**Kick-off: remote control mouse cat toy**

Pet shops want a toy that lets an owner tease the cat from the sofa. We'll make a radio-controlled toy mouse with its handset: two commands, forward and backward. Plan for 200,000 sets a year.

**The mouse**
- Looks like a mouse and feels furry.
- Fits within 230 x 85 x 90 mm, tail included, so that it runs under furniture. At most 125 g with cells.
- At least 0.8 m/s forward on hard indoor floors.
- With only two commands, the owner must still be able to turn it round, within a 500 mm circle.
- 4.5 V supply, 1.4 W when running, from cells that any shop sells. One and a half hours of driving on a set.
- Cat hair is everywhere. It mustn't stop the drive.

**The handset**
- Worked with one hand. The part that is held fits within 135 x 65 x 35 mm; nothing makes the handset longer than 380 mm.
- Reaches the mouse at 5 m, also when the mouse is out of sight.

**Safety**
- Children will pick it up. Mouse and handset survive a fall of 850 mm onto a hard floor.
- Tail, ears and nose stay on under a pull of 70 N.
- Cells can be reached only with a tool, and opening a cell bay leaves no small loose fastener. A cell put in backwards does no harm.

**Cost and making**
- Factory cost of the set, without cells: 3.60 euros at most. Hand work is the part of it that we control least.
- We make small plastic and metal components and assemble by hand at benches. We have no sewing room, and our toolroom won't build moulds with more than two slides.

The designer's answer:

**1. What the brief asks in numbers**

- Fall: a mouse of about 108 g brings 0.108 x 9.81 x 0.85 = 0.9 J to the floor.
- Drive: reaching 0.8 m/s within 0.3 m takes 1.1 m/s², or 0.12 N. Rolling drag adds about 0.05 N.
- Supply: 1.4 W at 4.5 V allows 0.31 A.
- Cells: three in series give 4.5 V. Three AA cells weigh 69 g, three AAA cells 34.5 g. AA would take the mouse from 108 to about 142 g, over the limit, so the mouse gets AAA.

**2. Turning round with one motor**

Two motors could steer, but a second one adds 15 g, which leaves 2 g for its gears, and it needs a second bridge and more leads. A steering magnet also costs parts and current. The cost aim decides for one motor and a front wheel that steers itself.

- The front wheel runs on a bent 1.5 mm wire whose upright end is a pivot, 7.5 mm to the right of the wheel. The axle stands square going forward and swings 30° in reverse.
- Floor drag alone is too weak to swing it. The front carries about 0.42 N; 2% of that at 7.5 mm is 0.06 N mm, hardly more than pivot friction.
- So the wheel has a long hub that bears on a curved rib 13.5 mm from the pivot. The rib takes 0.42 x 7.5 / 13.5 = 0.23 N. With friction of 0.05 to 0.15, greased, the turning hub drives itself along the rib with 0.16 to 0.47 N mm, to one stop or the other.
- Swung, the axle points at a centre 130 mm to the right of the mouse's centreline. The outermost paw then sweeps a circle of about 340 mm.
- Two diodes slow the motor in reverse to an estimated 0.55 m/s. That asks 0.55² / 0.13 = 2.3 m/s² sideways; 1 m/s would ask 7.7, nearly all the grip that the tyres have (0.85 x 9.81 = 8.3).

**3. From 10,000 rpm to walking pace**

The motor is a bought size 130, rated 1 mN m at 10,000 rpm. The driven wheels are 26 mm.

- One spur stage of 11.9 : 1 on an 8-tooth pinion would need a 95-tooth gear, 48 mm across, larger than the wheel. Two stages, 28/8 x 34/10 = 11.9, fit.
- Wheel speed is 840 rpm, or 1.14 m/s; the transistor bridge brings it to about 1 m/s.
- At 80% efficiency the axle gets 9.5 mN m, good for 0.73 N at the floor. The tyres' grip passes on 0.54 N of that, against 0.17 N needed.
- The tyres slip at about 0.64 N x 0.85 x 13 mm = 7 mN m. Against a wall the wheels spin and the motor doesn't stall.
- If hair does jam it, a resettable fuse that trips at 0.7 A cuts the 0.85 A stall current. In reverse the diodes leave about 0.85 x 2.9 / 4.5 = 0.55 A, which isn't sure to trip it; the receiver needs a cut-off for that case.
- Stall puts 33 / 8.5 = 3.9 N on the last gear's teeth, about 9 MPa at module 0.5 and 3 mm width. Acetal yields at about 65 MPa and carries that. The middle gear is PA6, so that unlike plastics run together.

**4. A chassis that carries everything, a shell that only covers**

Left and right halves would put a seam through the fur along the back. The mouse is split level, 15.5 mm above the floor. Motor, gears, front wheel and receiver go into the chassis from above, the cells from below, and the shell closes it with three screws.

- Motor and gears sit in a box at the rear. Axle and gear pin lie in open moulded seats, and one cover closes them, holds the motor down and keeps hair out. Separate bearings would add parts and handling.
- The axle gear reaches below the belly, into a closed trough. That leaves 2.3 mm above the floor, enough for hard floors only.
- The cells lie side by side in the belly between rear axle and front wheel, partly under the motor.

**5. Fur without sewing**

A plush cover needs sewing, which we can't do. The ABS shell is sprayed with glue and flocked with nylon. Ears and eyes are separate glossy pieces on pegs, glued in after flocking; this also spares the shell's mould its slides.

**6. What a cat pulls on**

- The tail is TPU of Shore 90 A. Its last groove is 2.4 mm thick, so 70 N gives 70 / 4.5 = 16 MPa, too much for a common soft elastomer. A flange traps it between shell and chassis.
- The nose's tongue has a neck of 4.6 x 2.4 mm: 6 MPa at 70 N straight out, against about 40 for ABS. A downward pull bends the neck and is still to be worked out.
- The nose is a plain ball without whiskers. A moulded whisker of 1 x 1.4 mm would break at about 56 N in a straight pull (1.4 mm² at 40 MPa), 14 N short, and far sooner when bent outward. A child could swallow the piece or be scratched by the stub.
- An ear's peg has 36 mm² of glued wall: 1.9 MPa. But 70 N sideways at the rim's centre, 7.5 mm above the seat, bends the hollow 4.4 mm peg with 525 N mm: 64 MPa, more than ABS stands. The peg must be thicker, about 6 mm for 25 MPa, and the 5 mm stem above it must grow too.

**7. Reaching a mouse under the sofa**

Infrared needs a line of sight. A 2.4 GHz module would work, but a 27 MHz link with a ready-made encoder and decoder serves the cost aim better. A quarter wave is 2.8 m there, so the handset has a short spring-wire antenna, 220 mm above its collar, with a loading coil, which isn't in the model yet. In the mouse a wire runs through four forks on the gearbox cover, high under the shell.

The handset has a round head for two buttons and a grip filled by two AA cells. It draws current only while a button is held, so it needs no power switch.

**8. Cells, doors and leads**

- Each door hooks in with two tabs and is held by one screw. The screw's 2.3 mm thread can't fall back through the door's 2 mm hole.
- A ledge stands 0.55 mm proud of the contacts. A plus button reaches past it; the flat end of a reversed cell doesn't.
- Leads are soldered to terminals and motor on the bench, and in place only to the switch and the boards. The handset's leads have a loop, so that the case can be laid open.

**9. How the pieces are made at 200,000 a year**

- Housings, doors, cover, keeper, hubs, buttons, knob, nose, ears and eyes: moulded ABS. The tyre grooves of hub and front wheel take two slides, our limit.
- Gears and front wheel: moulded acetal, the middle gear PA6.
- Tyres: moulded natural rubber, stretched on without glue.
- Rear axle and gear pin: cold-headed steel wire with upset collars, since turning would waste metal and time.
- Contacts: stamped, nickel-plated steel. Springs, front axle and antenna: formed wire.
- Tail: moulded TPU. Label: die-cut PET film. Boards: FR4, etched and populated.
- Bought: motor, capacitor, switches, screws and cells. All screws have a 2.3 mm thread.

**10. Order of assembly**

1. Solder springs and leads to the contacts, push these into the bays and fold their tabs.
2. Drop in the switch knob and glue the switch over it.
3. Press gear and hubs on the rear axle, fit the tyres and lay it in.
4. Lay in the middle gear on its pin, then the motor with its pinion; screw down the cover.
5. Lay in the front axle with its wheel; screw down the keeper.
6. Fit the receiver, solder the leads, press the aerial into its forks.
7. Set in tail and nose, then screw on the flocked shell.
8. Fit cells and door.
9. Build the handset face down: buttons, transmitter, antenna, rear case, cells, door, label.

For service, three screws free the shell and three more open the gearbox.

**11. Check against the brief**

| Target | Verdict |
|---|---|
| Looks like a mouse, feels furry | nylon flock gives the fur; likeness open, see below |
| Mouse 230 x 85 x 90 mm | met: 203 x 74 x 81; 225 long with the tail laid straight |
| Mouse 125 g | met by estimate: 108 g |
| 0.8 m/s | met by calculation with fresh cells: about 1 m/s; slower as they run down, and missed under about 3.6 V (1 x 3.6 / 4.5 = 0.8), so the gear ratio must be lowered to suit |
| Turn within 500 mm | 340 mm by geometry; tyre scrub widens it, to be tested |
| 4.5 V, 1.4 W | 0.3 A, 1.35 W by estimate; the margin is thin, to be tested |
| 1.5 hours | about 2.7 h if a cell gives 0.8 Ah; to be tested |
| Hair | gears covered; front wheel well and the gap beside each rear hub open, to be tested |
| Handset 135 x 65 x 35 mm, 380 mm overall | met: 119 x 55 x 30, 339 overall; both buttons lie under one thumb, 16 mm apart |
| 5 m out of sight | to be tested |
| Fall of 850 mm | to be tested |
| Pull of 70 N | nose met in a straight pull only; ears missed sideways until their pegs and stems are thicker; the tail's soft flange and the ears' glue to be tested |
| Tool for cells, captive fastener, reversed cells | met |
| No sewing, two slides | met |
| 3.60 euros | not costed; parts and bench time must be added up before release; served by one motor, self-swinging axle, moulded bearings and flock |

Trade-offs, some of them still open:

- Going without whiskers costs the mouse some of its likeness; the buyer has yet to say whether that will do.
- With 2.3 mm under the trough, the mouse sticks on carpet.
- The rear axle is solid, so its tyres scrub in every arc.
- The hub slips on its greased rib at each stop and will wear there; how fast has to be worked out.
- The gearbox cover carries the wheel loads in a fall; its walls and three screws must be calculated for them before the drop test.
- Two sets in one room share a channel and disturb each other.

design.py (build123d, millimetres) builds the pieces and their assembly, and ends with product, the parts list, where each made piece names the folder of its shop programs. Its other words: bodies: what moves as one, the first standing still; joins: how the copies of a body hold; joints: a tree, each at 0 in the pose drawn; holds_by: the pair that keeps a setting, or hand, or load; loose: taken away before the rest moves; stops: copies that meet at the end of a range; couples: gears, screws, belts and cables; rolls: how it runs on the floor; cables: drawn only; order: each copy with the way it comes from, and how far; show: about six seconds of the product at work; along: threaded on before the wire is fixed; yearly: how many are made in a year; spec: the ratings, loads, sizes and flows of such a product; drives: what moves each axis. Part 1 of 2:

FILE: design.py
"""Radio-controlled flocked toy mouse with its two-button handset.

The mouse runs along +x, from the rump at x = 0 to the nose. The handset is drawn with x across, y up and z toward the thumb."""

import functools
import math
from itertools import accumulate

from build123d import *


# Mouldings and screws
DRAFT = 0.6
WALL = 1.2
SCREW_D, SCREW_HEAD_D, SCREW_HEAD_H = 2.3, 4.4, 1.9  # pan-head tapping screw for plastics
SHORT_SCREW, LONG_SCREW = 6, 8
PILOT_D, CLEAR_D, BOSS_D = 1.75, 2.7, 4.8
HEAD_WELL_D, POST_D, POST_FLOOR = 4.9, 7.2, 1.4
WAIST_D, WAIST_L, CAPTIVE_D = 1.7, 2.2, 2  # a door's screw has a waist, and its thread can't fall back through the door's hole
SEAT_H, SEAT_PLAY = 1.5, 0.3  # the seats that pilot the shell's bosses

# Shell. Rows: x, half width, height of the back, fullness of the section
SEAM_Z, SEAM_GAP, SHELL_BASE, SHELL_WALL, LEAN = 15.5, 0.2, 11, 1.5, 0.04
SHELL_ROWS = [
    (0.2, 2, 13.5, 2.2), (0.9, 6.8, 26, 2.3), (3, 13.2, 37.5, 2.3), (8, 21.6, 46.6, 2.4), (16, 28.2, 53.2, 2.4),
    (27, 31.1, 56.5, 2.4), (40, 30.7, 57.2, 2.5), (52, 29.2, 54.5, 2.6), (64, 27.2, 48.9, 2.5), (77, 25.8, 43.6, 2.5),
    (86, 24.6, 43.8, 2.4), (93, 23.3, 43.2, 2.4), (99, 20.7, 40.3, 2.3), (105, 16.6, 34.6, 2.2), (111, 13.7, 28.4, 2.1),
    (117.5, 11.9, 25, 2.1), (122.5, 8.8, 21.5, 2.1), (125.3, 4.8, 17.6, 2), (126.5, 1.7, 13.2, 2)]
# Swellings on both sides: centre, spread, height
SWELLINGS = [
    ((105.5, 10, 27.5), 4.5, -1.3), ((100, 10, 35), 5, 0.4),  # eye socket and brow
    ((89, 20, 30), 6, 0.5), ((82, 23, 26), 4, -0.6), ((80, 20, 33), 4, -0.9),  # cheek, and the crease of the neck behind it
    ((32, 29, 24), 8, 0.5), ((34, 27, 34), 6, 0.7), ((43, 29, 22), 5, -0.4), ((43, 27, 32), 5, -0.6)]  # haunch, and the hollow before it

# Paws. Rows: distance from the heel, radius
PAW_Z, PAW_GAP = 12.4, 0.35
SOLE_Z = 9  # the hollow hind paws end in a blunt rim
FORE_HEEL, FORE_SPLAY = (70.5, 25.6), -1
FORE_ROWS = [(0, 0), (1.2, 2.7), (4.5, 4.1), (8.5, 4.7), (12.5, 4.9), (16, 3.6), (17.6, 0)]
HIND_HEEL, HIND_SPLAY = (16.5, 28.2), 6.5
HIND_ROWS = [(0, 0), (1.6, 2.5), (7.5, 3.9), (14, 5.2), (21, 6.3), (25.5, 4.6), (27.5, 0)]
ARM_AT = (73, 22.6)
ARM_ROWS = [(7.6, 0), (8.6, 4.6), (PAW_Z, 7.5), (18, 7.3), (24, 6.3), (30, 4.4), (33.3, 2.4), (34.3, 0)]  # height, radius
TOE_GROOVE_R, TOE_GROOVE_DEPTH, TOE_PITCH = 0.9, 0.4, 0.62  # the pitch is a share of the paw's radius

# Ears, eyes, nose and tail. An ear is turned outward from straight ahead, and tilted forward from level
EAR_AT, EAR_OUT, EAR_TILT = (82.3, 12.4, 47.6), 17, 48
EAR_D, EAR_DEPTH, EAR_WALL, EAR_RIM, EAR_STEM_D, EAR_STEM_Y, EAR_SEAT = 16, 2.1, 1.1, 1.2, 5, -0.4, 7.5
EAR_RIDGES, EAR_RIDGE_D = (-30, -10, 10, 30), 1.1
EYE_AT, EYE_OUT, EYE_D, EYE_BACK, EYE_SEAT = (105.6, 10.4, 28), 35, 6, 1.75, 2.5
EAR_PEG_D, EYE_PEG_D, PEG_L, PEG_CORE_D, GLUE_GAP = 4.4, 3.2, 3.2, 1.3, 0.15
SOCKET_D, SOCKET_L = 8.8, 2.6  # the bosses under ears and eyes
NOSE_AT, NOSE_D = (126.1, 0, 14), 7
TONGUE_X, TONGUE_W, TONGUE_T, TONGUE_NECK, BULKHEAD_X = 119.5, 7, 2.4, 4.6, (122, 124)  # the nose's notched tongue and the wall that it straddles
MUZZLE_Z, MUZZLE_ARC = 14.2, [(116, 12.5), (122.9, 8.6), (126.5, 0)]  # height of the axis; x and radius of the round behind the nose
TAIL_Z = 24
TAIL_PATH = [(0, TAIL_Z), (-11, 26.2), (-26, 31.6), (-41, 41.5), (-55, 56), (-72, 79.5)]
TAIL_ROOT_D, TAIL_TIP_D, TAIL_RIBS, TAIL_GROOVE = 5.6, 3.2, 48, 0.4
TAIL_NECK, TAIL_NECK_L, TAIL_FLANGE, TAIL_FLANGE_T, SHUT_OFF = 3.8, 3.6, 8, 2.3, 3.2

# Chassis. Rows: x, half width, height of the keel (the belly cuts it flat), fullness
RIM_Z, BELLY_Z, TUB_BASE, TUB_WALL = SEAM_Z - SEAM_GAP, 7, 18.5, 1.3
FLOOR_Z = BELLY_Z + TUB_WALL
TUB_ROWS = [
    (0.5, 2, 16.8, 2.4), (1.2, 6.6, 12.5, 2.5), (3.3, 13, 8.5, 2.5), (8.2, 21.3, 5.5, 2.5), (16, 27.8, 3, 2.6), (27, 30.7, 1, 2.8),
    (40, 30.2, 0, 2.8), (52, 28.8, -0.5, 2.8), (64, 26.9, -0.5, 2.8), (77, 25.5, -0.5, 2.9), (86, 24.3, 0, 3), (93, 23, 1, 3),
    (99, 20.5, 2, 3), (105, 16.3, 3.8, 3), (111, 13.3, 6.2, 2.9), (117.5, 11.5, 8.3, 2.7), (122.3, 8.3, 10.4, 2.4),
    (125, 4.4, 13.2, 2.2), (126.1, 1.7, 16.6, 2)]
TOOTH_X, TOOTH_Y, TOOTH_TIP_Z, TOOTH_W = (114.3, 115.3, 119), 1.6, 2.6, 1.6  # back, front of the tip, front of the root
MOUTH, MOUTH_STEP = [(99, 5), (101, 11, 6), (105, 14, 4), (110, 11, 6), (114, 5)], 0.3  # the lower jaw lies back from the lip: x, z, corner radius
FRONT_SCREW, NOTCH_Z = (96, 15), 9.6
REAR_SCREW, REAR_POST_Z = (10, 0), 32
FRONT_PILOT_Z, REAR_PILOT_Z = 29.5, 45.5

# Drive: size 130 motor, two spur stages
AXLE_X, WHEEL_D, TRACK = 26.5, 26, 45
AXLE_Z = WHEEL_D / 2
SHAFT_D, SADDLE_D, PRESS_BORE, KNURL_BORE, RUNNING_BORE = 2, 2.2, 1.95, 1.97, 2.1
GEAR_SEAT_D, GEAR_SEAT_BORE = 2.3, 2.25  # the axle gear passes the hub's knurl freely
AXLE_COLLAR, PIN_COLLAR = (3.6, 0.8), (3.2, 0.6)  # diameter and length
HUB_W, HUB_SEAT_D, HUB_LIP_D, HUB_BOSS_D, TYRE_W = 5, 22, 23, 4.4, 3.2
HUB_FLOOR = 1  # the axle's end bottoms on it
TYRE_BORE = 21.1  # before it is stretched on
AXLE_L = TRACK + HUB_W - 2 * HUB_FLOOR
ARCH_R = WHEEL_D / 2 + 1.2
MODULE, PINION_Z, WHEEL_Z, SMALL_Z, AXLE_GEAR_Z = 0.5, 8, 28, 10, 34
SHIFT, BACKLASH, GEAR_W, WHEEL_W, GEAR_WEB = 0.2, 0.1, 3, 2.5, 1.5
PIN_ANGLE, MOTOR_ANGLE = 68, 40  # slopes of the two lines of centres
PIN_X = AXLE_X + MODULE * (SMALL_Z + AXLE_GEAR_Z) / 2 * math.cos(math.radians(PIN_ANGLE))
PIN_Z = AXLE_Z + MODULE * (SMALL_Z + AXLE_GEAR_Z) / 2 * math.sin(math.radians(PIN_ANGLE))
MOTOR_X = PIN_X + MODULE * (PINION_Z + WHEEL_Z) / 2 * math.cos(math.radians(MOTOR_ANGLE))
MOTOR_Z = PIN_Z + MODULE * (PINION_Z + WHEEL_Z) / 2 * math.sin(math.radians(MOTOR_ANGLE))
RATIO = WHEEL_Z / PINION_Z * AXLE_GEAR_Z / SMALL_Z
MOTOR_Y, MOTOR_D, MOTOR_FLATS, MOTOR_L = -7.8, 20, 15, 25  # size 130
MOTOR_BOSS_D, MOTOR_BOSS_L, MOTOR_SHAFT_L, MOTOR_TAG = 6, 1.6, 9, (2.2, 5.8, 3.8)  # tag: half spacing, height, length
END_BOSS_D, END_BOSS_L = 10, 2  # on the motor's end cap
PINION_W, PIN_Y, PIN_L, PIN_COLLAR_AT = 4, -7.9, 11.1, 8.9  # the pin's inner end, and its collar from there
COMPOUND_Y, COMPOUND_L, THRUST_D, THRUST_L = -9.5, 7.15, 3.4, 0.3
AXLE_GEAR_Y, AXLE_GEAR_HUB_L, AXLE_GEAR_HUB_D = -10.25, 5, 4.8

# Gearbox: the chassis holds the saddles, the cover closes them
BOX_X, BOX_Y, BOX_WALL = (15.5, 49.5), 18.8, 1.3
MID_WALL_Y = (-9.35, -7.95)
LOW_STEP_Z, HIGH_STEP_Z, STEP_X = AXLE_Z + SADDLE_D / 2, PIN_Z + SADDLE_D / 2, (AXLE_X + 1.35, AXLE_X + 1.95)
COVER_TOP_Z, COVER_SLOPE, COVER_CUP_H = MOTOR_Z + MOTOR_FLATS / 2 + 1.8, 11, 2.6
COVER_SCREWS = [(12.2, 12.5, LOW_STEP_Z), (12.2, -12.5, LOW_STEP_Z), (52.8, 0, HIGH_STEP_Z)]
GUSSET_T, GUSSET_H = 1, 9
CRADLE_Y, END_SADDLE_W = (MOTOR_Y + 3, MOTOR_Y + 20), 13.2
MAST_X, MAST_Y, MAST_H, MAST_SLOT = (29, 46), 12, 9, (0.9, 2.5)  # four forks on the cover pinch the aerial: the slot's width and depth
SUMP_R, SUMP_Y = 9.5, (-14, -9.6)

# Front wheel on its swinging axle
FRONT_X, FRONT_D, FRONT_W, FRONT_WIRE, FRONT_HUB_D = 97.5, 14, 5, 1.5, 3.6
FRONT_SEAT_D, FRONT_LIP_D, FRONT_TYRE_BORE = 10.4, 11.6, 10
TREAD_GAP, TREAD_RELIEF_W = 0.7, 2  # room in the belly's window for the stretched tyre and the axle's play
PIVOT_Y, SWING, FRONT_AXLE_L, FRONT_BEND_R, FRONT_HUB = -7.5, 30, 16, 2, (2.2, 14.2)
WELL_AT, WELL_D, POD_Z = (99.4, -0.5), 19.6, 5
LEDGE_Z = FRONT_D / 2 - FRONT_WIRE / 2 - 0.25
GUIDE_R, STOP_ANGLE = (12.9, 14.1), 20
KEEPER_SCREW, DOWEL_AT, DOWEL_D, DOWEL_L = (112.5, WELL_AT[1]), (96, 10.8), 1.5, 2.2

# Cell bays, doors and contacts: IEC LR03 (AAA) and LR6 (AA)
AAA_D, AAA_L, AAA_PITCH = 10.3, 44.3, 10.8
AA_D, AA_L, AA_PITCH = 14.3, 50.3, 14.7
CONTACT_T, CONTACT_H, TERMINAL_W, BRIDGE_W, TAB_W, TAB_L, TAB_SLOT = 0.3, 9.2, 8, 21, 2.5, 4.2, 1.3
TERMINAL_SHIFT = 1.2  # outward in the mouse, clear of the gearbox's middle wall
GUARD_H, GUARD_PROUD = 2.8, 0.55  # a ledge over the contacts: a plus button (0.8 high at least) reaches past it, a flat minus end doesn't
MARK_L, MARK_W, MARK_DEPTH, MARK_X = 4.4, 0.9, 0.25, 9  # plus and minus, sunk under each cell
SPRING_D, SPRING_WIRE, SPRING_L, SPRING_FREE_L, SPRING_COILS = 4, 0.45, 4.1, 7, 4
BAY_X = 39.3
BAY_L, BAY_W, BAY_H = AAA_L + SPRING_L + 2 * CONTACT_T, 3 * AAA_PITCH, TUB_WALL + AAA_PITCH
DOOR_GAP, DOOR_LUG, DOOR_CUP_H, DOOR_TAB_W, DOOR_TAB_L, DOOR_TAB_T, DOOR_TILT = 0.3, 5.2, 3.3, 4.2, 1.6, 1.1, 15
DOOR_LUG_Y, DOOR_RIB, DOOR_RIB_L = AAA_PITCH / 2, 0.7, 20
ROOF_Z = BELLY_Z + BAY_H + WALL

# Power switch and receiver
SWITCH_AT, SWITCH_TRAVEL, NUB, NUB_Z = (56, -21.6), 2.2, (3.2, 2), 3.2
SWITCH_SIZE, SWITCH_PITCH, SWITCH_Z, LEVER, LEVER_L = (12.7, 6.6, 6.4), 4.7, 12.5, 3, 3  # SS-12D10
KNOB_PLATE, PRONG, OVERTRAVEL = (8.4, 3.2, 1), 1.6, 0.3
RECEIVER_AT, RECEIVER_SIZE, BOARD_T = (75, -2, 25.5), (35, 32), 1.2
RECEIVER_SCREW, RECEIVER_PIN, BOARD_PIN_D = (-13.5, 2), (7.5, -9), 1.8
RECEIVER_PADS = {"plus": (-15.3, -9), "minus": (-11, -13.7), "motor a": (-15.3, 9), "motor b": (-15.3, 13), "aerial": (15.2, 13.5)}

# Handset. Outlines: x, y, corner radius
HANDSET_AT, HANDSET_TURN = (7, -88, 0), 44
CASE_OUTLINE = [
    (19.2, 0, 8), (18.6, 64.8, 25), (33.5, 99.5, 20), (9.5, 110, 29), (-9.5, 110, 29), (-33.5, 99.5, 20), (-17.9, 63.2, 16),
    (-17.7, 53.5, 10), (-22, 45, 7), (-18.1, 36, 14), (-22.3, 25.5, 7), (-18.6, 16.5, 14), (-24.5, 0, 4.5)]
FRONT_DEPTH, FRONT_INSIDE, CASE_EDGE_R, CASE_WALL, RELIEF = 10.1, 7.8, 1.5, 2, 0.6
REAR_WALL, LIP_W, LIP_H = 1.5, 0.95, 1.2
REAR_DEPTH = REAR_WALL + AA_PITCH + WALL
CHIN = [(-25, 71.5), (-8, 61.5), (-4, 67), (4, 67), (8, 61.5), (25, 71.5)]
PANEL = [(-8.5, 66.5, 0.8), (-4.7, 70, 1.5), (4.7, 70, 1.5), (8.5, 66.5, 0.8), (19.4, 80, 20), (18.4, 99, 10), (-18.4, 99, 10), (-19.4, 80, 20)]
BEZEL_W, BEZEL_H, HATCH_PITCH, HATCH_W, HATCH_DEPTH, HATCH_ANGLE = 1.3, 0.4, 1.7, 0.6, 0.2, -40
GRIP_LINES, GRIP_LINE_W = [[(-20, 63), (2, 56.4), (21, 46.6)], [(-20, 61), (3.5, 40.5), (21, 14.5)]], 0.7
SWOOSH = [(-16, 56.5, 0.4), (-15.5, 30, 30), (-21.8, 2, 1.5), (19, 2, 5), (11, 31, 70)]
LABEL = [(-11.2, 48.5, 0.5), (-8.6, 22, 36), (-21.4, 5, 0.5), (10.2, 2.8, 3), (9.2, 23.5, 38)]
LABEL_T, LABEL_BEAD_W, LABEL_BEAD_H = 0.2, 1, 0.3
COLLAR = [(7.5, 115), (5.5, 119)]  # diameter, top
BUTTON_X, BUTTON_Y, BUTTON_D, BUTTON_TOP, ARROW = 7.9, 87.6, 10, 12.6, 2.2
BUTTON_RING_D, BUTTON_RING_H = 12.4, 0.4
BUTTON_FLANGE_D, BUTTON_FLANGE_T, BUTTON_KEY_W, BUTTON_TRAVEL, BUTTON_PLAY = 12.4, 1, 1.2, 0.3, 0.3
TACT_SIZE, TACT_BODY_H, TACT_H, TACT_STEM_D = 6, 3.5, 5, 3.5
ANTENNA_D, ANTENNA_L, ANTENNA_LOOP_R, ANTENNA_NECK_R = 0.8, 220, 2.3, 4
ANTENNA_EYE_R, ANTENNA_EYE_Y = 1.7, 95.3
HAND_BAY_AT = (1.5, 64.4)  # middle of the bay's upper end
HAND_BAY_L, HAND_BAY_W, HAND_BAY_H = AA_L + SPRING_L + 2 * CONTACT_T, 2 * AA_PITCH, REAR_WALL + AA_PITCH
CASE_SCREWS = [(1.5, 4.8), (-11.5, 103.6), (11.5, 103.6)]
TRANSMITTER_AT, TRANSMITTER_SIZE, TRANSMITTER_CORNER = (0, 84.5, ANTENNA_D / 2), (40, 29), 4
TRANSMITTER_PINS = [(-17, 6), (17, 6)]
TRANSMITTER_PADS = {"plus": (-13.5, -12), "minus": (13.5, -12)}

SIDES = (1, -1)
CUT = Mode.SUBTRACT


def slope(degrees):
    return math.tan(math.radians(degrees))


def polar(radius, degrees):
    return radius * math.cos(math.radians(degrees)), radius * math.sin(math.radians(degrees))


def outline(corners, plane=Plane.XY):
    """A face through corners (x, y) or (x, y, radius)."""
    with BuildSketch() as sketch:
        Polygon(*[c[:2] for c in corners], align=None)
        for x, y, radius in (c for c in corners if len(c) > 2):
            fillet(sketch.vertices().sort_by_distance((x, y, 0))[0], radius)
    face = sketch.face()
    return plane * (face if face.normal_at().Z > 0 else -face)


def grown(face, by):
    """The face with its edge moved outward."""
    bigger = Face(face.outer_wire().offset_2d(by, kind=Kind.INTERSECTION))
    return bigger if bigger.normal_at().dot(face.normal_at()) > 0 else -bigger


def slab(face, z0, z1):
    """A face of the XY plane drawn from height z0 to z1."""
    with BuildPart() as solid:
        extrude(Pos(0, 0, z0) * face, z1 - z0, dir=(0, 0, 1))
    return solid.solid()


def block(xs, ys, root, tip, draft=DRAFT):
    """A drafted block that has these sizes at its tip and widens toward its root."""
    more, way = abs(tip - root) * slope(draft), math.copysign(1, tip - root)
    length, width = abs(xs[1] - xs[0]), abs(ys[1] - ys[0])
    corner = Plane((min(xs) - more, sum(ys) / 2 + way * (width / 2 + more), root), x_dir=(1, 0, 0), z_dir=(0, -way, 0))
    return Solid.make_wedge(length + 2 * more, abs(tip - root), width + 2 * more, more, more, length + more, width + more, corner)


def post(at, d, root, tip, draft=DRAFT):
    """A drafted boss or core pin that has this diameter at its tip."""
    plane = Plane((at[0], at[1], root), x_dir=(1, 0, 0), z_dir=(0, 0, tip - root))
    if not draft:
        return Solid.make_cylinder(d / 2, abs(tip - root), plane)
    return Solid.make_cone(d / 2 + abs(tip - root) * slope(draft), d / 2, abs(tip - root), plane)


def prism(corners, ys):
    """An outline in x and z, drawn across from one y to the other."""
    with BuildPart() as solid:
        extrude(outline(corners, Plane.XZ.offset(-max(ys))), max(ys) - min(ys))
    return solid.solid()


def rod(start, end, d):
    start, end = Vector(start), Vector(end)
    return Solid.make_cylinder(d / 2, (end - start).length, Plane(start, z_dir=end - start))


def turned(corners):
    """An outline in radius and z, revolved about z."""
    with BuildPart() as solid:
        revolve(outline(corners, Plane.XZ), Axis.Z)
    return solid.solid()


def about(middle, size):
    return middle - size / 2, middle + size / 2


def both_sides(*solids):
    return [*solids, *(s.mirror(Plane.XZ) for s in solids)]


def ear_place(side):
    return Location((EAR_AT[0], side * EAR_AT[1], EAR_AT[2]), 90 + side * EAR_OUT)


def eye_place(side):
    return Location((EYE_AT[0], side * EYE_AT[1], EYE_AT[2]), side * EYE_OUT)


def across(x, y, z, turn=0, way=-1):
    """The place of a wheel or shaft that lies across the mouse, its z toward the right side."""
    ahead, up = polar(1, turn)
    return Plane((x, y, z), x_dir=(ahead, 0, up), z_dir=(0, way, 0)).location


def evened(rows, count):
    """Rows at even steps, on smooth curves through the given ones."""
    steps = [math.hypot(b[0] - a[0], max(abs(b[1] - a[1]), abs(b[2] - a[2]))) for a, b in zip(rows, rows[1:])]
    rates = [[(v - u) / h for u, v in zip(a, b)] for a, b, h in zip(rows, rows[1:], steps)]
    slopes = [rates[0], *([2 * p * q / (p + q) if p * q > 0 else 0 for p, q in zip(a, b)] for a, b in zip(rates, rates[1:])), rates[-1]]
    starts, out = [0, *accumulate(steps)], []
    for i in range(count):
        run = i * starts[-1] / (count - 1)
        k = max(j for j in range(len(steps)) if starts[j] <= run)
        t, h = (run - starts[k]) / steps[k], steps[k]
        out.append([(1 + 2 * t) * (1 - t) ** 2 * a + t * (1 - t) ** 2 * h * p + t * t * (3 - 2 * t) * b + t * t * (t - 1) * h * q
                    for a, b, p, q in zip(rows[k], rows[k + 1], slopes[k], slopes[k + 1])])
    return out


def hull(rows, base, wall=0, swellings=(), count=52, spots=24):
    """A dome or tub lofted along x from the level base; with a wall, the room inside it."""
    def spot(row, k):
        x, half, crown, full = row
        c, s = polar(1, 180 * k / spots)
        r = (abs(c) ** full + abs(s) ** full) ** (-1 / full)
        return Vector(x, half * r * c * (1 - LEAN * r * s), base + (crown - base) * r * s)

    grid = [[spot(row, k) for k in range(spots + 1)] for row in evened(rows, count)]
    way, sections = math.copysign(1, rows[1][2] - base), []
    for i, line in enumerate(grid):
        points = []
        for k, p in enumerate(line):
            along = grid[min(i + 1, count - 1)][k] - grid[max(i - 1, 0)][k]
            normal = (line[min(k + 1, spots)] - line[max(k - 1, 0)]).cross(along).normalized() * way
            rise = sum(h * math.exp(-(math.dist((p.X, abs(p.Y), p.Z), at) / spread) ** 2) for at, spread, h in swellings)
            points.append(p + normal * (rise - wall))
        if i in (0, count - 1):
            points = [Vector(points[0].X, p.Y, p.Z) for p in points]
        sections.append(Wire([Edge.make_spline(points, parameters=list(range(spots + 1))), Edge.make_line(points[-1], points[0])]))
    return Solid.make_loft(sections)


def between(z0, z1):
    """All that lies between two heights."""
    return Solid.make_box(400, 400, z1 - z0, Plane((-150, -200, z0)))


# The skin of the mouse

@functools.cache
def shell_body(wall=0):
    """The body above the seam; with a wall, the room inside it."""
    return hull(SHELL_ROWS, SHELL_BASE, wall, SWELLINGS)


@functools.cache
def waist(gap=PAW_GAP):
    """The room below the seam that the paws leave for the chassis."""
    rim = section(shell_body(), Plane.XY.offset(SEAM_Z)).face().outer_wire()
    centre, levels = rim.center(CenterOf.BOUNDING_BOX), []
    spots = [(rim.position_at(k / 72), rim.tangent_at(k / 72).cross(Vector(0, 0, 1))) for k in range(72)]
    top = SEAM_Z + gap - PAW_GAP
    for z, out in ((top, gap), (0, gap + top * slope(3))):
        points = [p + n * math.copysign(out, n.dot(p - centre)) + Vector(0, 0, z - SEAM_Z) for p, n in spots]
        levels.append(Wire([Edge.make_spline(points, periodic=True, parameters=list(range(73)))]))
    return Solid.make_loft(levels, ruled=True)


def egg(rows):
    """A rounded limb along z, through rows of height and radius."""
    with BuildPart() as limb:
        with BuildSketch(Plane.XZ):
            with BuildLine():
                Spline([(r, z) for z, r in rows], tangents=((1, 0), (-1, 0)), tangent_scalars=(1, 1))
                Line((0, rows[-1][0]), (0, rows[0][0]))
            make_face()
        revolve(axis=Axis.Z)
    return limb.solid()


def paw_place(heel, splay):
    return Location((*heel, PAW_Z), splay)


def paw(rows):
    """A paw along x, with two grooves that part its toes."""
    ball_x, ball_r = max(rows, key=lambda row: row[1])
    toe_y = ball_r * TOE_PITCH / 2
    groove_r = math.sqrt(ball_r ** 2 - toe_y ** 2) + TOE_GROOVE_R + 1.2
    shift_x, shift_z = polar(1.2 + TOE_GROOVE_DEPTH, 45)
    with BuildPart() as foot:
        add(Rot(0, 90, 0) * egg(rows))
        for side in SIDES:
            centre = Vector(ball_x - shift_x, side * toe_y, -shift_z)
            with BuildSketch(Plane.XY.offset(centre.Z)):
                with Locations((centre.X + groove_r, centre.Y)):
                    Circle(TOE_GROOVE_R)
            revolve(axis=Axis(centre, (0, -1, 0)), revolution_arc=95, mode=CUT)
    return foot.solid()


def paw_hollow(rows, wall):
    """The hollow of a paw, open toward the floor."""
    arches = []
    for x, r in [(rows[2][0] - 1, rows[2][1] - 0.3), *rows[3:-2], (rows[-2][0] - wall * 0.6, rows[-2][1] + 0.1), (rows[-1][0] - wall - 0.2, wall + 1)]:
        r, foot = r - wall, r - wall + PAW_Z * slope(1.5)
        arches.append(Wire([Edge.make_line((x, -foot, -PAW_Z), (x, -r, 0)), Edge.make_three_point_arc((x, -r, 0), (x, 0, r), (x, r, 0)),
                            Edge.make_line((x, r, 0), (x, foot, -PAW_Z)), Edge.make_line((x, foot, -PAW_Z), (x, -foot, -PAW_Z))]))
    return Solid.make_loft(arches, ruled=True)


def leg_hollows(wall):
    arm = [(0, 0), (ARM_ROWS[2][1] - wall + 0.3, 0), *((r - wall, z) for z, r in ARM_ROWS[2:-2]), (0, ARM_ROWS[-3][0] + 1)]
    return both_sides(Pos(*ARM_AT) * turned(arm), paw_place(FORE_HEEL, FORE_SPLAY) * paw_hollow(FORE_ROWS, wall),
                      paw_place(HIND_HEEL, HIND_SPLAY) * paw_hollow(HIND_ROWS, wall))


def tail_slot(xs):
    half, top = TAIL_NECK / 2 + 0.1, TAIL_Z + TAIL_NECK / 2 + 0.05
    return block(xs, (-half, half), SHELL_BASE, top, SHUT_OFF)


def peg_seats():
    """Where the pegs of ears and eyes enter the shell, and their diameters."""
    return [(tuple(place.position), d) for side in SIDES
            for place, d in ((ear_place(side) * Pos(0, EAR_STEM_Y, -EAR_SEAT), EAR_PEG_D), (eye_place(side) * Pos(0, 0, -EYE_SEAT), EYE_PEG_D))]


def trim_sockets(more=0):
    """Flat seats for the ears' stems and cups for the eyes. The cups are open upward"""
    r, stem = EYE_D / 2 + 0.1 + more, EAR_STEM_D / 2 + 0.15 + more
    cup = turned([(0, -r), (r, -r, r - 0.3), (r + 0.3, 12), (0, 12)]) & block((-EYE_BACK - 0.1 - more, 5), (-5, 5), 13, -EYE_D, 1)
    flat = Pos(0, EAR_STEM_Y, -EAR_SEAT) * turned([(0, -more), (stem, -more), (stem + 0.2, 8), (0, 8)])
    return [socket for side in SIDES for socket in (ear_place(side) * flat, eye_place(side) * cup)]


def make_shell():
    """The flocked body with its four paws, hollow, with three screw bosses and a rib that holds the nose's tongue down."""
    bosses = [(REAR_SCREW, REAR_POST_Z, REAR_PILOT_Z)] + [((FRONT_SCREW[0], side * FRONT_SCREW[1]), RIM_Z + WALL, FRONT_PILOT_Z) for side in SIDES]
    with BuildPart() as legs:
        add(Pos(*ARM_AT) * Rot(0, 0, -90) * egg(ARM_ROWS))
        add([paw_place(FORE_HEEL, FORE_SPLAY) * paw(FORE_ROWS), paw_place(HIND_HEEL, HIND_SPLAY) * paw(HIND_ROWS)])
        add([waist(), block((0, HIND_HEEL[0] + HIND_ROWS[-1][0] + 1), (0, 50), 0, SOLE_Z, 0)], mode=CUT)
    with BuildPart() as room:
        add(shell_body(SHELL_WALL))
        add([post(at, BOSS_D, 60, z) for at, z, _ in bosses] + [post(at, SOCKET_D, 60, at[2] - SOCKET_L) for at, _ in peg_seats()], mode=CUT)
        add(block((TONGUE_X, 130), about(0, WALL), 30, SEAM_Z - 1), mode=CUT)
    with BuildPart() as shell:
        add(shell_body())
        split(bisect_by=Plane.XY.offset(SEAM_Z), keep=Keep.TOP)
        add(both_sides(*legs.solids()))
        add(room.part, mode=CUT)
        for hollow in leg_hollows(SHELL_WALL):
            add(hollow, mode=CUT)
        add([post(at, PILOT_D - 0.2, z - 1, deep) for at, z, deep in bosses], mode=CUT)
        add(trim_sockets(), mode=CUT)
        add([post(at, d + GLUE_GAP, at[2] - PEG_L - 1, at[2] + 1, 0) for at, d in peg_seats()], mode=CUT)
        add(tail_slot((-2, TAIL_NECK_L)), mode=CUT)
    return shell.part


def make_ear():
    """A tilted dish with a flat rim and a fan of ridges, on an upright stem and peg. The rim's centre is the origin."""
    bowl = EAR_D / 2 - EAR_RIM
    ball = (bowl ** 2 + EAR_DEPTH ** 2) / (2 * EAR_DEPTH)
    back, stem, foot, tilt = EAR_DEPTH + EAR_WALL, (0, EAR_STEM_Y), -EAR_SEAT - PEG_L, Rot(EAR_TILT, 0, 0)

    def in_bowl(reach, angle, sunk):
        x, y = polar(reach, 90 + angle)
        y -= bowl * 0.65
        return x, y, ball - EAR_DEPTH - math.sqrt(ball ** 2 - x * x - y * y) - sunk

    with BuildPart() as dish:
        with BuildSketch(Plane.XZ):
            with BuildLine():
                RadiusArc((0, -EAR_DEPTH), (bowl, 0), -ball)
                Polyline((bowl, 0), (EAR_D / 2 - 0.3, 0), (EAR_D / 2, -0.4), (EAR_D / 2 - 0.3, -0.9))
                TangentArc((0, -back), (EAR_D / 2 - 0.3, -0.9), tangent=(1, 0))
                Line((0, -back), (0, -EAR_DEPTH))
            make_face()
        revolve(axis=Axis.Z)
        for angle in EAR_RIDGES:
            with BuildLine() as ridge:
                ThreePointArc(in_bowl(3.4, angle, 0.58), in_bowl(6.6, angle, 0.1), in_bowl(9.8, angle, 0.58))
            with BuildSketch(Plane(ridge.line @ 0, z_dir=ridge.line % 0)):
                Circle(EAR_RIDGE_D / 2)
            sweep()
    with BuildPart() as ear:
        add([post(stem, EAR_STEM_D, 0, -EAR_SEAT), post(stem, EAR_PEG_D, -EAR_SEAT, foot, 0)])
        chamfer(ear.edges().group_by(Axis.Z)[0], 0.3)
        add(post(stem, PEG_CORE_D + 0.4, foot, 1.2 - EAR_SEAT), mode=CUT)
        add(tilt * Pos(0, 0, ball - EAR_DEPTH) * Rot(0, 90, 0) * Solid.make_sphere(ball + EAR_WALL / 2), mode=CUT)
        add(tilt * dish.part)
    return ear.part


def make_eye():
    """A bead with a flat back, on a hollow peg; its centre is the origin."""
    foot = -EYE_SEAT - PEG_L
    with BuildPart() as eye:
        Sphere(EYE_D / 2)
        add(prism([(-EYE_D, -EYE_D), (0.1 - EYE_BACK, -EYE_D), (-EYE_BACK, 0), (0.1 - EYE_BACK, EYE_D), (-EYE_D, EYE_D)], about(0, EYE_D)), mode=CUT)
        add(post((0, 0), EYE_PEG_D, 0, foot, 0))
        chamfer(eye.faces().sort_by(Axis.Z)[0].edges(), 0.2)
        add(post((0, 0), PEG_CORE_D, foot, 0), mode=CUT)
    return eye.part


def muzzle():
    """The round end of the muzzle, which shapes the back of the nose."""
    x0, r0 = MUZZLE_ARC[0]
    with BuildPart() as end:
        with BuildSketch():
            with BuildLine():
                curve = ThreePointArc(*MUZZLE_ARC)
                Polyline(curve @ 1, (x0 - 8, 0), (x0 - 8, r0 + 1), curve @ 0)
            make_face()
        revolve(axis=Axis.X)
    return Pos(0, 0, MUZZLE_Z) * Rot(90, 0, 0) * end.solid()


def tongue_notches():
    """Where the chassis' bulkhead enters the nose's tongue."""
    x0, x1 = BULKHEAD_X
    return [block((x0 - 0.15, x1 + 0.05), (side * TONGUE_NECK / 2, side * (TONGUE_W / 2 + 1)), RIM_Z + 20, RIM_Z - TONGUE_T, 0) for side in SIDES]


def make_nose():
    """A plain ball. Its tongue takes a pull on its head and a bump on its shoulders, and is narrower in front, where the ball hides it."""
    tip = MUZZLE_ARC[-1][0]
    with BuildPart() as nose:
        with Locations(NOSE_AT):
            Sphere(NOSE_D / 2)
        add(muzzle(), mode=CUT)
        add([block((TONGUE_X, tip - 0.9), about(0, TONGUE_W), RIM_Z, RIM_Z - TONGUE_T, 0),
             block((BULKHEAD_X[1] + 0.5, tip + 0.1), about(0, TONGUE_W - 1), RIM_Z, RIM_Z - TONGUE_T, 0)])
        add(tongue_notches(), mode=CUT)
    return nose.part


def make_tail():
    """A soft ribbed tail; its square neck and flange are trapped between shell and chassis."""
    path = Edge.make_spline([(x, 0, z) for x, z in TAIL_PATH], tangents=[(-1, 0, 0), (-0.57, 0, 0.82)])
    rib = ((0, 0.1), (0.3, 0), (0.6, 0.1), (0.8, 1))  # share of the pitch, share of the groove's depth
    stations = [((k + share) / TAIL_RIBS, deep) for k in range(TAIL_RIBS) for share, deep in rib] + [(1, 2.2)]
    with BuildPart() as tail:
        rings = [Plane(path @ t, x_dir=(0, 1, 0), z_dir=path % t) * Face(Wire.make_circle((TAIL_ROOT_D + (TAIL_TIP_D - TAIL_ROOT_D) * t ** 0.8) / 2 - TAIL_GROOVE * deep))
                 for t, deep in stations]
        loft(rings, ruled=True, clean=False)
        with BuildSketch(Plane((0, 0, TAIL_Z), x_dir=(0, 1, 0), z_dir=(1, 0, 0))):
            RectangleRounded(TAIL_NECK, TAIL_NECK, 0.6)
        extrude(amount=TAIL_NECK_L, clean=False)
        with BuildSketch(Plane((TAIL_NECK_L, 0, TAIL_Z), x_dir=(0, 1, 0), z_dir=(1, 0, 0))):
            RectangleRounded(TAIL_FLANGE, TAIL_FLANGE, 2)
        extrude(amount=TAIL_FLANGE_T, clean=False)
    return tail.part


@functools.cache
def tub_body(wall=0):
    """The dark belly and jaw; with a wall, the room inside."""
    with BuildPart() as tub:
        add(hull(TUB_ROWS, TUB_BASE, wall, count=44, spots=20))
        add(between(BELLY_Z + wall, RIM_Z + wall), mode=Mode.INTERSECT)
    return tub.solid()


# Cell bays. Their frame: the origin in the middle of the mouth's screw end, x along the cells, z inward

def door_tabs(width):
    return [side * (width / 2 - DOOR_GAP - DOOR_TAB_W / 2) for side in SIDES]


def contact_tabs(pitch, cells):
    """Each contact of a bay: its kind, the end where it stands (0 or 1) and its y."""
    if cells == 3:
        return [("terminal", 0, -pitch - TERMINAL_SHIFT), ("bridge", 1, -pitch / 2), ("bridge", 0, pitch / 2), ("terminal", 1, pitch + TERMINAL_SHIFT)]
    return [("terminal", 0, -pitch / 2), ("bridge", 1, 0), ("terminal", 0, pitch / 2)]


def bay_walls(length, width, height, skin, lug_y):
    """The box of a bay, with the hood and the boss for the door's screw."""
    hood_z, hood_d = DOOR_CUP_H + WALL, POST_D + 2 * DOOR_GAP + 2 * WALL
    return [block((-WALL, length + WALL), about(0, width + 2 * WALL), skin / 2, height + WALL),
            post((-DOOR_LUG, lug_y), hood_d, skin / 2, hood_z),
            block((-DOOR_LUG, 0), about(lug_y, POST_D + 1), skin / 2, skin + DOOR_RIB + WALL),
            post((-DOOR_LUG, lug_y), BOSS_D, skin, DOOR_CUP_H + LONG_SCREW - 0.6),
            block((-DOOR_LUG, 0), about(lug_y, WALL), skin, DOOR_CUP_H + SHORT_SCREW - 0.4)]


def bay_pocket(length, width, height, skin, lug_y, pitch, cells):
    """The room for the cells and the door, with ribs between the cells, a guard ledge at each end and the marks of polarity."""
    guard = CONTACT_T + GUARD_PROUD
    with BuildPart() as pocket:
        add(block((0, length), about(0, width), -3, height))
        add([block((6, length - 6), about((k - (cells - 2) / 2) * pitch, 1), height + 0.1, height - 0.24 * pitch, 5) for k in range(cells - 1)], mode=CUT)
        add([block(xs, about(0, width + 2), height + 0.1, height - GUARD_H) for xs in ((-1, guard), (length - guard, length + 1))], mode=CUT)
        with BuildSketch(Plane.XY.offset(height)):
            for k in range(cells):
                y, ends = (k - (cells - 1) / 2) * pitch, (MARK_X, length - MARK_X)
                with Locations(*[(x, y) for x in ends]):
                    Rectangle(MARK_W, MARK_L)
                with Locations((ends[k % 2], y)):
                    Rectangle(MARK_L, MARK_W)
        extrude(amount=MARK_DEPTH)
        add([post((-DOOR_LUG, lug_y), POST_D + 2 * DOOR_GAP, -3, DOOR_CUP_H), block((-DOOR_LUG, 1), about(lug_y, BOSS_D + 2 * DOOR_GAP), -3, skin + DOOR_RIB + 0.1)])
        add([block((length - 1, length + WALL + 0.3), about(y, DOOR_TAB_W + 0.4), -3, skin + DOOR_TAB_T + 0.35) for y in door_tabs(width)])
    return pocket.solid()


def bay_holes(length, height, lug_y, pitch, cells):
    """The slots that pass the contacts' tabs with their leads, and the pilot of the door's screw."""
    slots = [block((length - TAB_SLOT, length) if end else (0, TAB_SLOT), about(y, TAB_W + 0.2), height - GUARD_H - 0.5, height + WALL + 0.5, 0) for _, end, y in contact_tabs(pitch, cells)]
    return [*slots, post((-DOOR_LUG, lug_y), PILOT_D, DOOR_CUP_H + LONG_SCREW, DOOR_CUP_H - 1)]


def door(length, width, skin, lug_y):
    """A flush door: two tabs hook over the floor at one end; a sunk, captive screw holds the other, and lifts it when undone."""
    half, lug = width / 2 - DOOR_GAP, (-DOOR_LUG, lug_y)
    tongue, tip, low = length + WALL - 0.2, length + WALL + 0.3 + DOOR_TAB_L, skin + 0.1
    with BuildPart() as lid:
        add(slab(outline([(DOOR_GAP, -half, 0.5), (length - DOOR_GAP, -half), (length - DOOR_GAP, half), (DOOR_GAP, half, 0.5)]), 0, skin))
        add(post(lug, POST_D - 0.1, 0, DOOR_CUP_H))
        add(prism([(-DOOR_LUG, 0), (DOOR_RIB_L, 0), (DOOR_RIB_L, skin), (3, skin + DOOR_RIB), (-DOOR_LUG, skin + DOOR_RIB)], about(lug_y, BOSS_D)))
        add([prism([(length - 1, 0), (tongue, 0), (tongue + 0.2, low), (tip, low), (tip, low + DOOR_TAB_T, 0.3),
                    (length + 0.15, low + DOOR_TAB_T), (length + 0.1, skin), (length - 1, skin)], about(y, DOOR_TAB_W)) for y in door_tabs(width)])
        add([post(lug, HEAD_WELL_D - 0.1, 0, DOOR_CUP_H - WALL), post(lug, CAPTIVE_D, 0, DOOR_CUP_H, 0)], mode=CUT)
    return lid.part


BAY_PLACE = Pos(BAY_X, 0, BELLY_Z)
HAND_BAY_PLACE = Location((*HAND_BAY_AT, -REAR_DEPTH), -90)


def make_cell_door():
    return door(BAY_L, BAY_W, TUB_WALL, DOOR_LUG_Y)


def make_handset_door():
    return door(HAND_BAY_L, HAND_BAY_W, REAR_WALL, 0)


def contact_outline(width, tab_top):
    """A contact in the flat, across and up; the bay's roof lies at 0, and the shoulders stop on the guard ledge."""
    return [(-width / 2, -CONTACT_H, 1), (width / 2, -CONTACT_H, 1), (width / 2, -GUARD_H, 0.5), (TAB_W / 2, -GUARD_H, 0.2), (TAB_W / 2, tab_top, 0.5),
            (-TAB_W / 2, tab_top, 0.5), (-TAB_W / 2, -GUARD_H, 0.2), (-width / 2, -GUARD_H, 0.5)]


def contact(width):
    """A plate against the bay's end wall."""
    bend_z, bend_x = WALL - CONTACT_T, 2 * CONTACT_T
    with BuildPart() as plate:
        extrude(outline(contact_outline(width, bend_z + 1), Plane.YZ), CONTACT_T)
        split(bisect_by=Plane.XY.offset(bend_z), keep=Keep.BOTTOM)
        revolve(plate.faces().sort_by(Axis.Z)[-1], Axis((bend_x, 0, bend_z), (0, 1, 0)), 90)
        add(slab(outline([(bend_x, -TAB_W / 2), (TAB_L, -TAB_W / 2, 0.5), (TAB_L, TAB_W / 2, 0.5), (bend_x, TAB_W / 2)]), WALL, WALL + CONTACT_T))
    return plate.part


def make_terminal_contact():
    return contact(TERMINAL_W)


def make_bridge_contact():
    return contact(BRIDGE_W)


def make_cell_spring():
    """A coil spring that presses on the minus end of a cell with 7 N, drawn as a tube of its fitted length."""
    with BuildPart() as spring:
        with BuildSketch():
            Circle(SPRING_D / 2)
            Circle(SPRING_D / 2 - SPRING_WIRE, mode=CUT)
        extrude(amount=SPRING_L)
    return spring.part


# The chassis and what it carries

def on_swing(u, v, angle=0):
    """A point of the front axle's frame (u ahead, v along the axle) when the axle has swung forward by the angle."""
    c, s = polar(1, angle)
    return FRONT_X + u * c + v * s, PIVOT_Y - u * s + v * c


def wheel_window():
    """The plan of all that the front wheel sweeps; its curved edge keeps the wheel on the axle."""
    reach, hub, end = FRONT_D / 2 + 0.35, FRONT_HUB_D / 2 + 0.3, FRONT_HUB[1] + 0.25
    inner, outer = about(-PIVOT_Y, FRONT_W + 1)
    relief = [(FRONT_D / 2 + TREAD_GAP, v) for v in about(-PIVOT_Y, TREAD_RELIEF_W)]
    edge = [(hub, FRONT_HUB[0] - 0.3), (reach, inner), *relief, (reach, outer), (hub, end)]
    curve = [on_swing(0, math.hypot(hub, end), SWING * k / 3) for k in range(4)]
    return outline([*(on_swing(-u, v) for u, v in edge), *curve, *(on_swing(u, v, SWING) for u, v in edge[::-1])])


def arches(more=0):
    return [block(about(AXLE_X, 2 * (ARCH_R + more)), (side * (BOX_Y + 0.2 - more), side * 40), BELLY_Z - 3, RIM_Z + 0.5) for side in SIDES]


def sump(more=0):
    """The trough in which the axle gear runs, below the floor."""
    y0, y1 = SUMP_Y[0] - more, SUMP_Y[1] + more
    drum = across(AXLE_X, 0, AXLE_Z, 90) * turned([(0, -y1 - 0.2), (SUMP_R + more, -y1), (SUMP_R + more, -y0), (0, -y0 + 0.2)])
    return (drum & between(0, FLOOR_Z + 0.1 - more)).solid()


def saddle(x, z, d, ys):
    """A U-shaped seat for a shaft, open upward."""
    return prism([(x - d / 2, z + d), (x - d / 2, z - d / 2, d / 2 - 0.01), (x + d / 2, z - d / 2, d / 2 - 0.01), (x + d / 2, z + d)], ys)


def above_steps(lift=0):
    """All that lies above the stepped face on which the gearbox cover sits."""
    return prism([(-30, LOW_STEP_Z + lift), (STEP_X[0] - lift, LOW_STEP_Z + lift), (STEP_X[1] - lift, HIGH_STEP_Z + lift), (100, HIGH_STEP_Z + lift), (100, 90), (-30, 90)], (-60, 60))


def motor_section(more=0):
    with BuildSketch() as can:
        Circle(MOTOR_D / 2 + more)
        Rectangle(2 * MOTOR_D, MOTOR_FLATS, mode=Mode.INTERSECT)
    return can.face()


def gearbox_base():
    """The walls that carry axle and gear pin. The motor lies between two of them, with a boss in a saddle of each."""
    (x0, x1), inner = BOX_X, BOX_Y - BOX_WALL - (HIGH_STEP_Z - FLOOR_Z) * slope(DRAFT)
    with BuildPart() as base:
        add(block((x0 + 0.2, x1), about(0, 2 * BOX_Y), BELLY_Z + 0.5, HIGH_STEP_Z))
        add(block((x0 + BOX_WALL + 0.1, x1 - BOX_WALL - 0.1), about(0, 2 * inner), HIGH_STEP_Z + 0.1, FLOOR_Z - 1), mode=CUT)
        add(block((x0 + 0.5, x1 - 0.5), MID_WALL_Y, BELLY_Z + 0.5, HIGH_STEP_Z))
        add(above_steps(), mode=CUT)
        add(block(about(MOTOR_X + 0.2, MOTOR_BOSS_D + 2.4), (MID_WALL_Y[0] + 0.1, MID_WALL_Y[1] - 0.1), HIGH_STEP_Z - 4, MOTOR_Z))
        add(block(about(MOTOR_X, END_SADDLE_W), (BOX_Y - BOX_WALL + 0.1, BOX_Y - 0.1), HIGH_STEP_Z - 1, MOTOR_Z))
        add([block((BAY_X + 2, x1 - 0.5), about(y, WALL), ROOF_Z - 0.5, HIGH_STEP_Z - 0.5) for y in CRADLE_Y])
        add(across(MOTOR_X, MOTOR_Y, MOTOR_Z, way=1) * slab(motor_section(0.15), 0, MOTOR_L), mode=CUT)
        add([saddle(AXLE_X, AXLE_Z, SADDLE_D, (-30, 30)), saddle(AXLE_X, AXLE_Z, SADDLE_D + 0.6, (-12, -5)), saddle(PIN_X, PIN_Z, SADDLE_D, (-30, MOTOR_Y + 0.2)),
             saddle(MOTOR_X, MOTOR_Z, MOTOR_BOSS_D + 0.15, (-12, MOTOR_Y + 0.2)), saddle(MOTOR_X, MOTOR_Z, END_BOSS_D + 0.15, (BOX_Y - 2, 30))], mode=CUT)
        add(block((x1 - 3, x1 + 2), about(-AAA_PITCH - TERMINAL_SHIFT, 2.5), HIGH_STEP_Z + 1, ROOF_Z, 3), mode=CUT)  # way out for the plus lead
        for x, y, z in COVER_SCREWS:
            root = BELLY_Z + 0.5 if x < BAY_X else ROOF_Z - 0.5
            add([post((x, y), BOSS_D, root, z + COVER_CUP_H), block((x, x0 + 0.7 if x < x0 else x1 - 0.5), about(y, WALL), root, z - 0.3)])
    return base.part


def switch_pocket():
    """The switch's seat, the knob's track under it and the nub's slot, both longer than the stroke."""
    (x, y), (length, width, _) = SWITCH_AT, SWITCH_SIZE
    return [block(about(x, length + 0.2), about(y, width + 0.2), RIM_Z + 1, SWITCH_Z), block(about(x, length + 0.2), about(y, KNOB_PLATE[1] + 0.2), RIM_Z, FLOOR_Z),
            block(about(x, NUB[0] + SWITCH_TRAVEL + 2 * OVERTRAVEL), about(y, NUB[1] + 0.3), BELLY_Z - 1, FLOOR_Z + 0.5, 0)]


def cheek_notches(more=0):
    """The front screws' wells run out through the lower edge of the cheeks."""
    x, y = FRONT_SCREW
    return [block(about(x, HEAD_WELL_D - 0.4 + 2 * more), (side * y, side * 30), BELLY_Z - 3, NOTCH_Z + more) for side in SIDES]


def head_wells(more=0):
    """The wells in which the heads of the three shell screws lie."""
    tops = [(REAR_SCREW, REAR_POST_Z)] + [((FRONT_SCREW[0], side * FRONT_SCREW[1]), RIM_Z) for side in SIDES]
    return [post(at, HEAD_WELL_D + 2 * more, BELLY_Z - 3, z - POST_FLOOR + more) for at, z in tops] + cheek_notches(more)


def boss_seat(at, z):
    """A seat with a lead-in, in which one of the shell's bosses stands at height z."""
    r = (BOSS_D + SEAT_PLAY) / 2
    return Pos(*at, z) * turned([(0, 0), (r, 0), (r + 0.02, SEAT_H - 0.5), (r + 0.32, SEAT_H), (0, SEAT_H)])


def nose_slot():
    """The slot in the bulkhead that takes the neck of the nose's tongue."""
    return block((TONGUE_X + 1, 130), about(0, TONGUE_NECK + GLUE_GAP), RIM_Z + 1, RIM_Z - TONGUE_T - GLUE_GAP / 2)

def make_chassis():
    """The belly with jaw and teeth, wheel arches, cell bay, gearbox base, front wheel well and switch pocket."""
    fronts = [(FRONT_SCREW[0], side * FRONT_SCREW[1]) for side in SIDES]
    board_x, board_y, board_z = RECEIVER_AT
    board_screw, board_pin = [(board_x + x, board_y + y) for x, y in (RECEIVER_SCREW, RECEIVER_PIN)]
    (switch_x, switch_y), (switch_l, switch_w, _) = SWITCH_AT, SWITCH_SIZE
    tail_top = TAIL_Z - TAIL_NECK / 2 - 0.05
    tail_post = block((-5, 8), about(0, TAIL_NECK - 0.1), 0, tail_top, SHUT_OFF)
    with BuildPart() as room:
        add(tub_body(TUB_WALL))
        add(arches(TUB_WALL) + cheek_notches(WALL), mode=CUT)
        add([post(at, POST_D, 0, RIM_Z + 2) for at in fronts] + [post(REAR_SCREW, POST_D + 0.2, 0, REAR_POST_Z + SEAT_H)], mode=CUT)
        add(block((BULKHEAD_X[0], 130), (-15, 15), 0, RIM_Z + 2), mode=CUT)
        add(block(about(switch_x, switch_l + 2 * WALL), (switch_y + switch_w / 2 + 1.4, -40), 0, SWITCH_Z + 2), mode=CUT)
        add(tail_post & block((-5, TAIL_NECK_L - 0.15), (-5, 5), 0, tail_top), mode=CUT)
    with BuildPart() as inside:
        add(gearbox_base())
        add([BAY_PLACE * s for s in bay_walls(BAY_L, BAY_W, BAY_H, TUB_WALL, DOOR_LUG_Y)])
        add([post(board_screw, BOSS_D, ROOF_Z - 0.5, board_z), post(board_pin, BOARD_PIN_D + 1.6, ROOF_Z - 0.5, board_z),
             post(board_pin, BOARD_PIN_D, board_z, board_z + BOARD_T + 0.3, 0)])
        add([post(WELL_AT, WELL_D + 2 * WALL, BELLY_Z + 0.3, RIM_Z), post(WELL_AT, WELL_D + 2 * WALL, BELLY_Z + 0.3, POD_Z, 3)])
        add([block(about(FRONT_SCREW[0] + 0.6, 4.4), about(0, 2 * FRONT_SCREW[1] - 4), BELLY_Z + 0.5, RIM_Z), block((BAY_X + BAY_L + 0.5, WELL_AT[0] - 5), about(WELL_AT[1], 12), BELLY_Z + 0.5, RIM_Z)])
        add([post(KEEPER_SCREW, BOSS_D, FLOOR_Z - 0.1, RIM_Z), block((WELL_AT[0], KEEPER_SCREW[0]), about(KEEPER_SCREW[1], 3.4), FLOOR_Z - 0.1, RIM_Z)])
        chamfer(inside.faces().sort_by(Axis.Z)[0].edges(), 0.6)
        add(between(0, RIM_Z - 1) - block((BOX_X[0] - 20, 130), about(0, 2 * BOX_Y + 1), 0, RIM_Z, 0) - tub_body(TUB_WALL / 2), mode=CUT)
    with BuildPart() as chassis:
        add(tub_body())
        add(prism(MOUTH, (-25, 25)) - hull(TUB_ROWS, TUB_BASE, MOUTH_STEP, count=44, spots=20), mode=CUT)
        add([room.part, block((BOX_X[0] - 0.2, STEP_X[1]), about(0, 2 * BOX_Y + 2), RIM_Z + 1, LOW_STEP_Z, 0)], mode=CUT)
        add([inside.part, sump(WALL)])
        add([post(REAR_SCREW, POST_D + 0.2, RIM_Z, REAR_POST_Z + SEAT_H), tail_post & block((1.1, TAIL_NECK_L - 0.15), (-5, 5), RIM_Z - 0.3, tail_top)])
        back, tip, front = TOOTH_X
        tooth = prism([(back - 0.2, FLOOR_Z + 0.2), (back, TOOTH_TIP_Z, 0.4), (tip, TOOTH_TIP_Z, 0.4), (front, FLOOR_Z + 1.3)], (-5, 5))
        add([tooth & block((back - 1, front + 1), about(side * TOOTH_Y, TOOTH_W - 0.3), RIM_Z, TOOTH_TIP_Z - 1, 1) for side in SIDES])
        add(arches(), mode=CUT)
        add([sump(), *head_wells(), *switch_pocket(), BAY_PLACE * bay_pocket(BAY_L, BAY_W, BAY_H, TUB_WALL, DOOR_LUG_Y, AAA_PITCH, 3)], mode=CUT)
        add([BAY_PLACE * s for s in bay_holes(BAY_L, BAY_H, DOOR_LUG_Y, AAA_PITCH, 3)], mode=CUT)
        add([post(WELL_AT, WELL_D, RIM_Z + 1, LEDGE_Z), slab(wheel_window(), POD_Z - 1, LEDGE_Z + 0.01)], mode=CUT)
        add([boss_seat(REAR_SCREW, REAR_POST_Z), *[post(at, CLEAR_D, BELLY_Z, REAR_POST_Z + 1, 0) for at in (REAR_SCREW, *fronts)]], mode=CUT)
        add([post(KEEPER_SCREW, PILOT_D, RIM_Z, RIM_Z - SHORT_SCREW + 0.6), post(DOWEL_AT, DOWEL_D + 0.15, RIM_Z, RIM_Z - DOWEL_L - 0.4)], mode=CUT)
        add([post(board_screw, PILOT_D, board_z, board_z - SHORT_SCREW + 0.6)]
            + [post((x, y), PILOT_D, z + COVER_CUP_H, (FLOOR_Z if x < BAY_X else ROOF_Z) + 0.2) for x, y, z in COVER_SCREWS], mode=CUT)
        add([saddle(AXLE_X, AXLE_Z, SADDLE_D, (-30, 30)), nose_slot(), block((BULKHEAD_X[1], 130), (-15, 15), 0, RIM_Z + 1, 0)], mode=CUT)
    return chassis.part


def cover_hood(inset=0):
    """The outside of the gearbox cover; with an inset, the room under it."""
    x0, x1, top = BOX_X[0] + 0.4 + inset, BOX_X[1] - 0.2 - inset, COVER_TOP_Z - inset
    with BuildPart() as hood:
        add(block((x0, x1), about(0, 2 * (BOX_Y - 0.15 - inset)), LOW_STEP_Z - 2, top))
        rear_edge = hood.faces().sort_by(Axis.Z)[-1].edges().sort_by(Axis.X)[0]
        chamfer(rear_edge, COVER_SLOPE - 0.6 * inset)
    return hood.solid()


def cover_window():
    """The way by which the motor's end boss and tags leave the cover; the wall round it bears on the end cap."""
    return block(about(MOTOR_X, END_SADDLE_W), (BOX_Y - 2.5, BOX_Y + 2), HIGH_STEP_Z - 1, MOTOR_Z + MOTOR_TAG[1] + 1.4, SHUT_OFF)


def cover_lug(x, y, z):
    """A screw cup, tied to the hood over its whole width and by two gussets."""
    wall, top = (BOX_X[0] + 0.9 if x < BOX_X[0] else BOX_X[1] - 0.7), z + COVER_CUP_H + WALL
    out = math.copysign(1, x - wall)
    web = prism([(wall, top - 1), (x + out * 1.2, top - 1), (x + out * 1.2, top), (wall, top + GUSSET_H)], about(y, 2 * POST_D))
    with BuildPart() as lug:
        add([post((x, y), POST_D, z, top), block((x, wall), about(y, POST_D), z, top)])
        add([web & block((x, wall), about(y + side * (POST_D - GUSSET_T - 0.1) / 2, GUSSET_T - 0.15), top - 1, top + GUSSET_H) for side in SIDES])
    return lug.solid()


def make_gearbox_cover():
    """Closes the saddles of axle and gear pin, holds the motor down and carries the aerial."""
    roof, mast_top = COVER_TOP_Z - WALL + 0.1, COVER_TOP_Z + MAST_H
    masts = [(x, side * MAST_Y) for x in MAST_X for side in SIDES]
    with BuildPart() as cover:
        add(cover_hood())
        add([cover_lug(*screw) for screw in COVER_SCREWS])
        add(cover_hood(WALL), mode=CUT)
        add(block(about(PIN_X, 3), (MID_WALL_Y[0] + 0.1, MID_WALL_Y[1] - 0.2), roof, HIGH_STEP_Z))
        add([block(about(MOTOR_X, 10), about(y, 1), roof, MOTOR_Z + MOTOR_FLATS / 2) for y in CRADLE_Y])
        add([block(about(x, WALL), about(y, MAST_SLOT[0] + 2 * WALL), COVER_TOP_Z - 0.1, mast_top) for x, y in masts])
        add([block(about(x, 3), about(y, MAST_SLOT[0]), mast_top + 1, mast_top - MAST_SLOT[1]) for x, y in masts], mode=CUT)
        add(above_steps(0.02), mode=Mode.INTERSECT)
        add(cover_window(), mode=CUT)
        for x, y, z in COVER_SCREWS:
            play = 0.15 if x < BOX_X[0] else SEAT_PLAY  # the rear cups locate the cover
            add([post((x, y), BOSS_D + play, z - 1, z + COVER_CUP_H, 2), post((x, y), CLEAR_D, z, z + COVER_CUP_H + WALL, 0)], mode=CUT)
    return cover.part
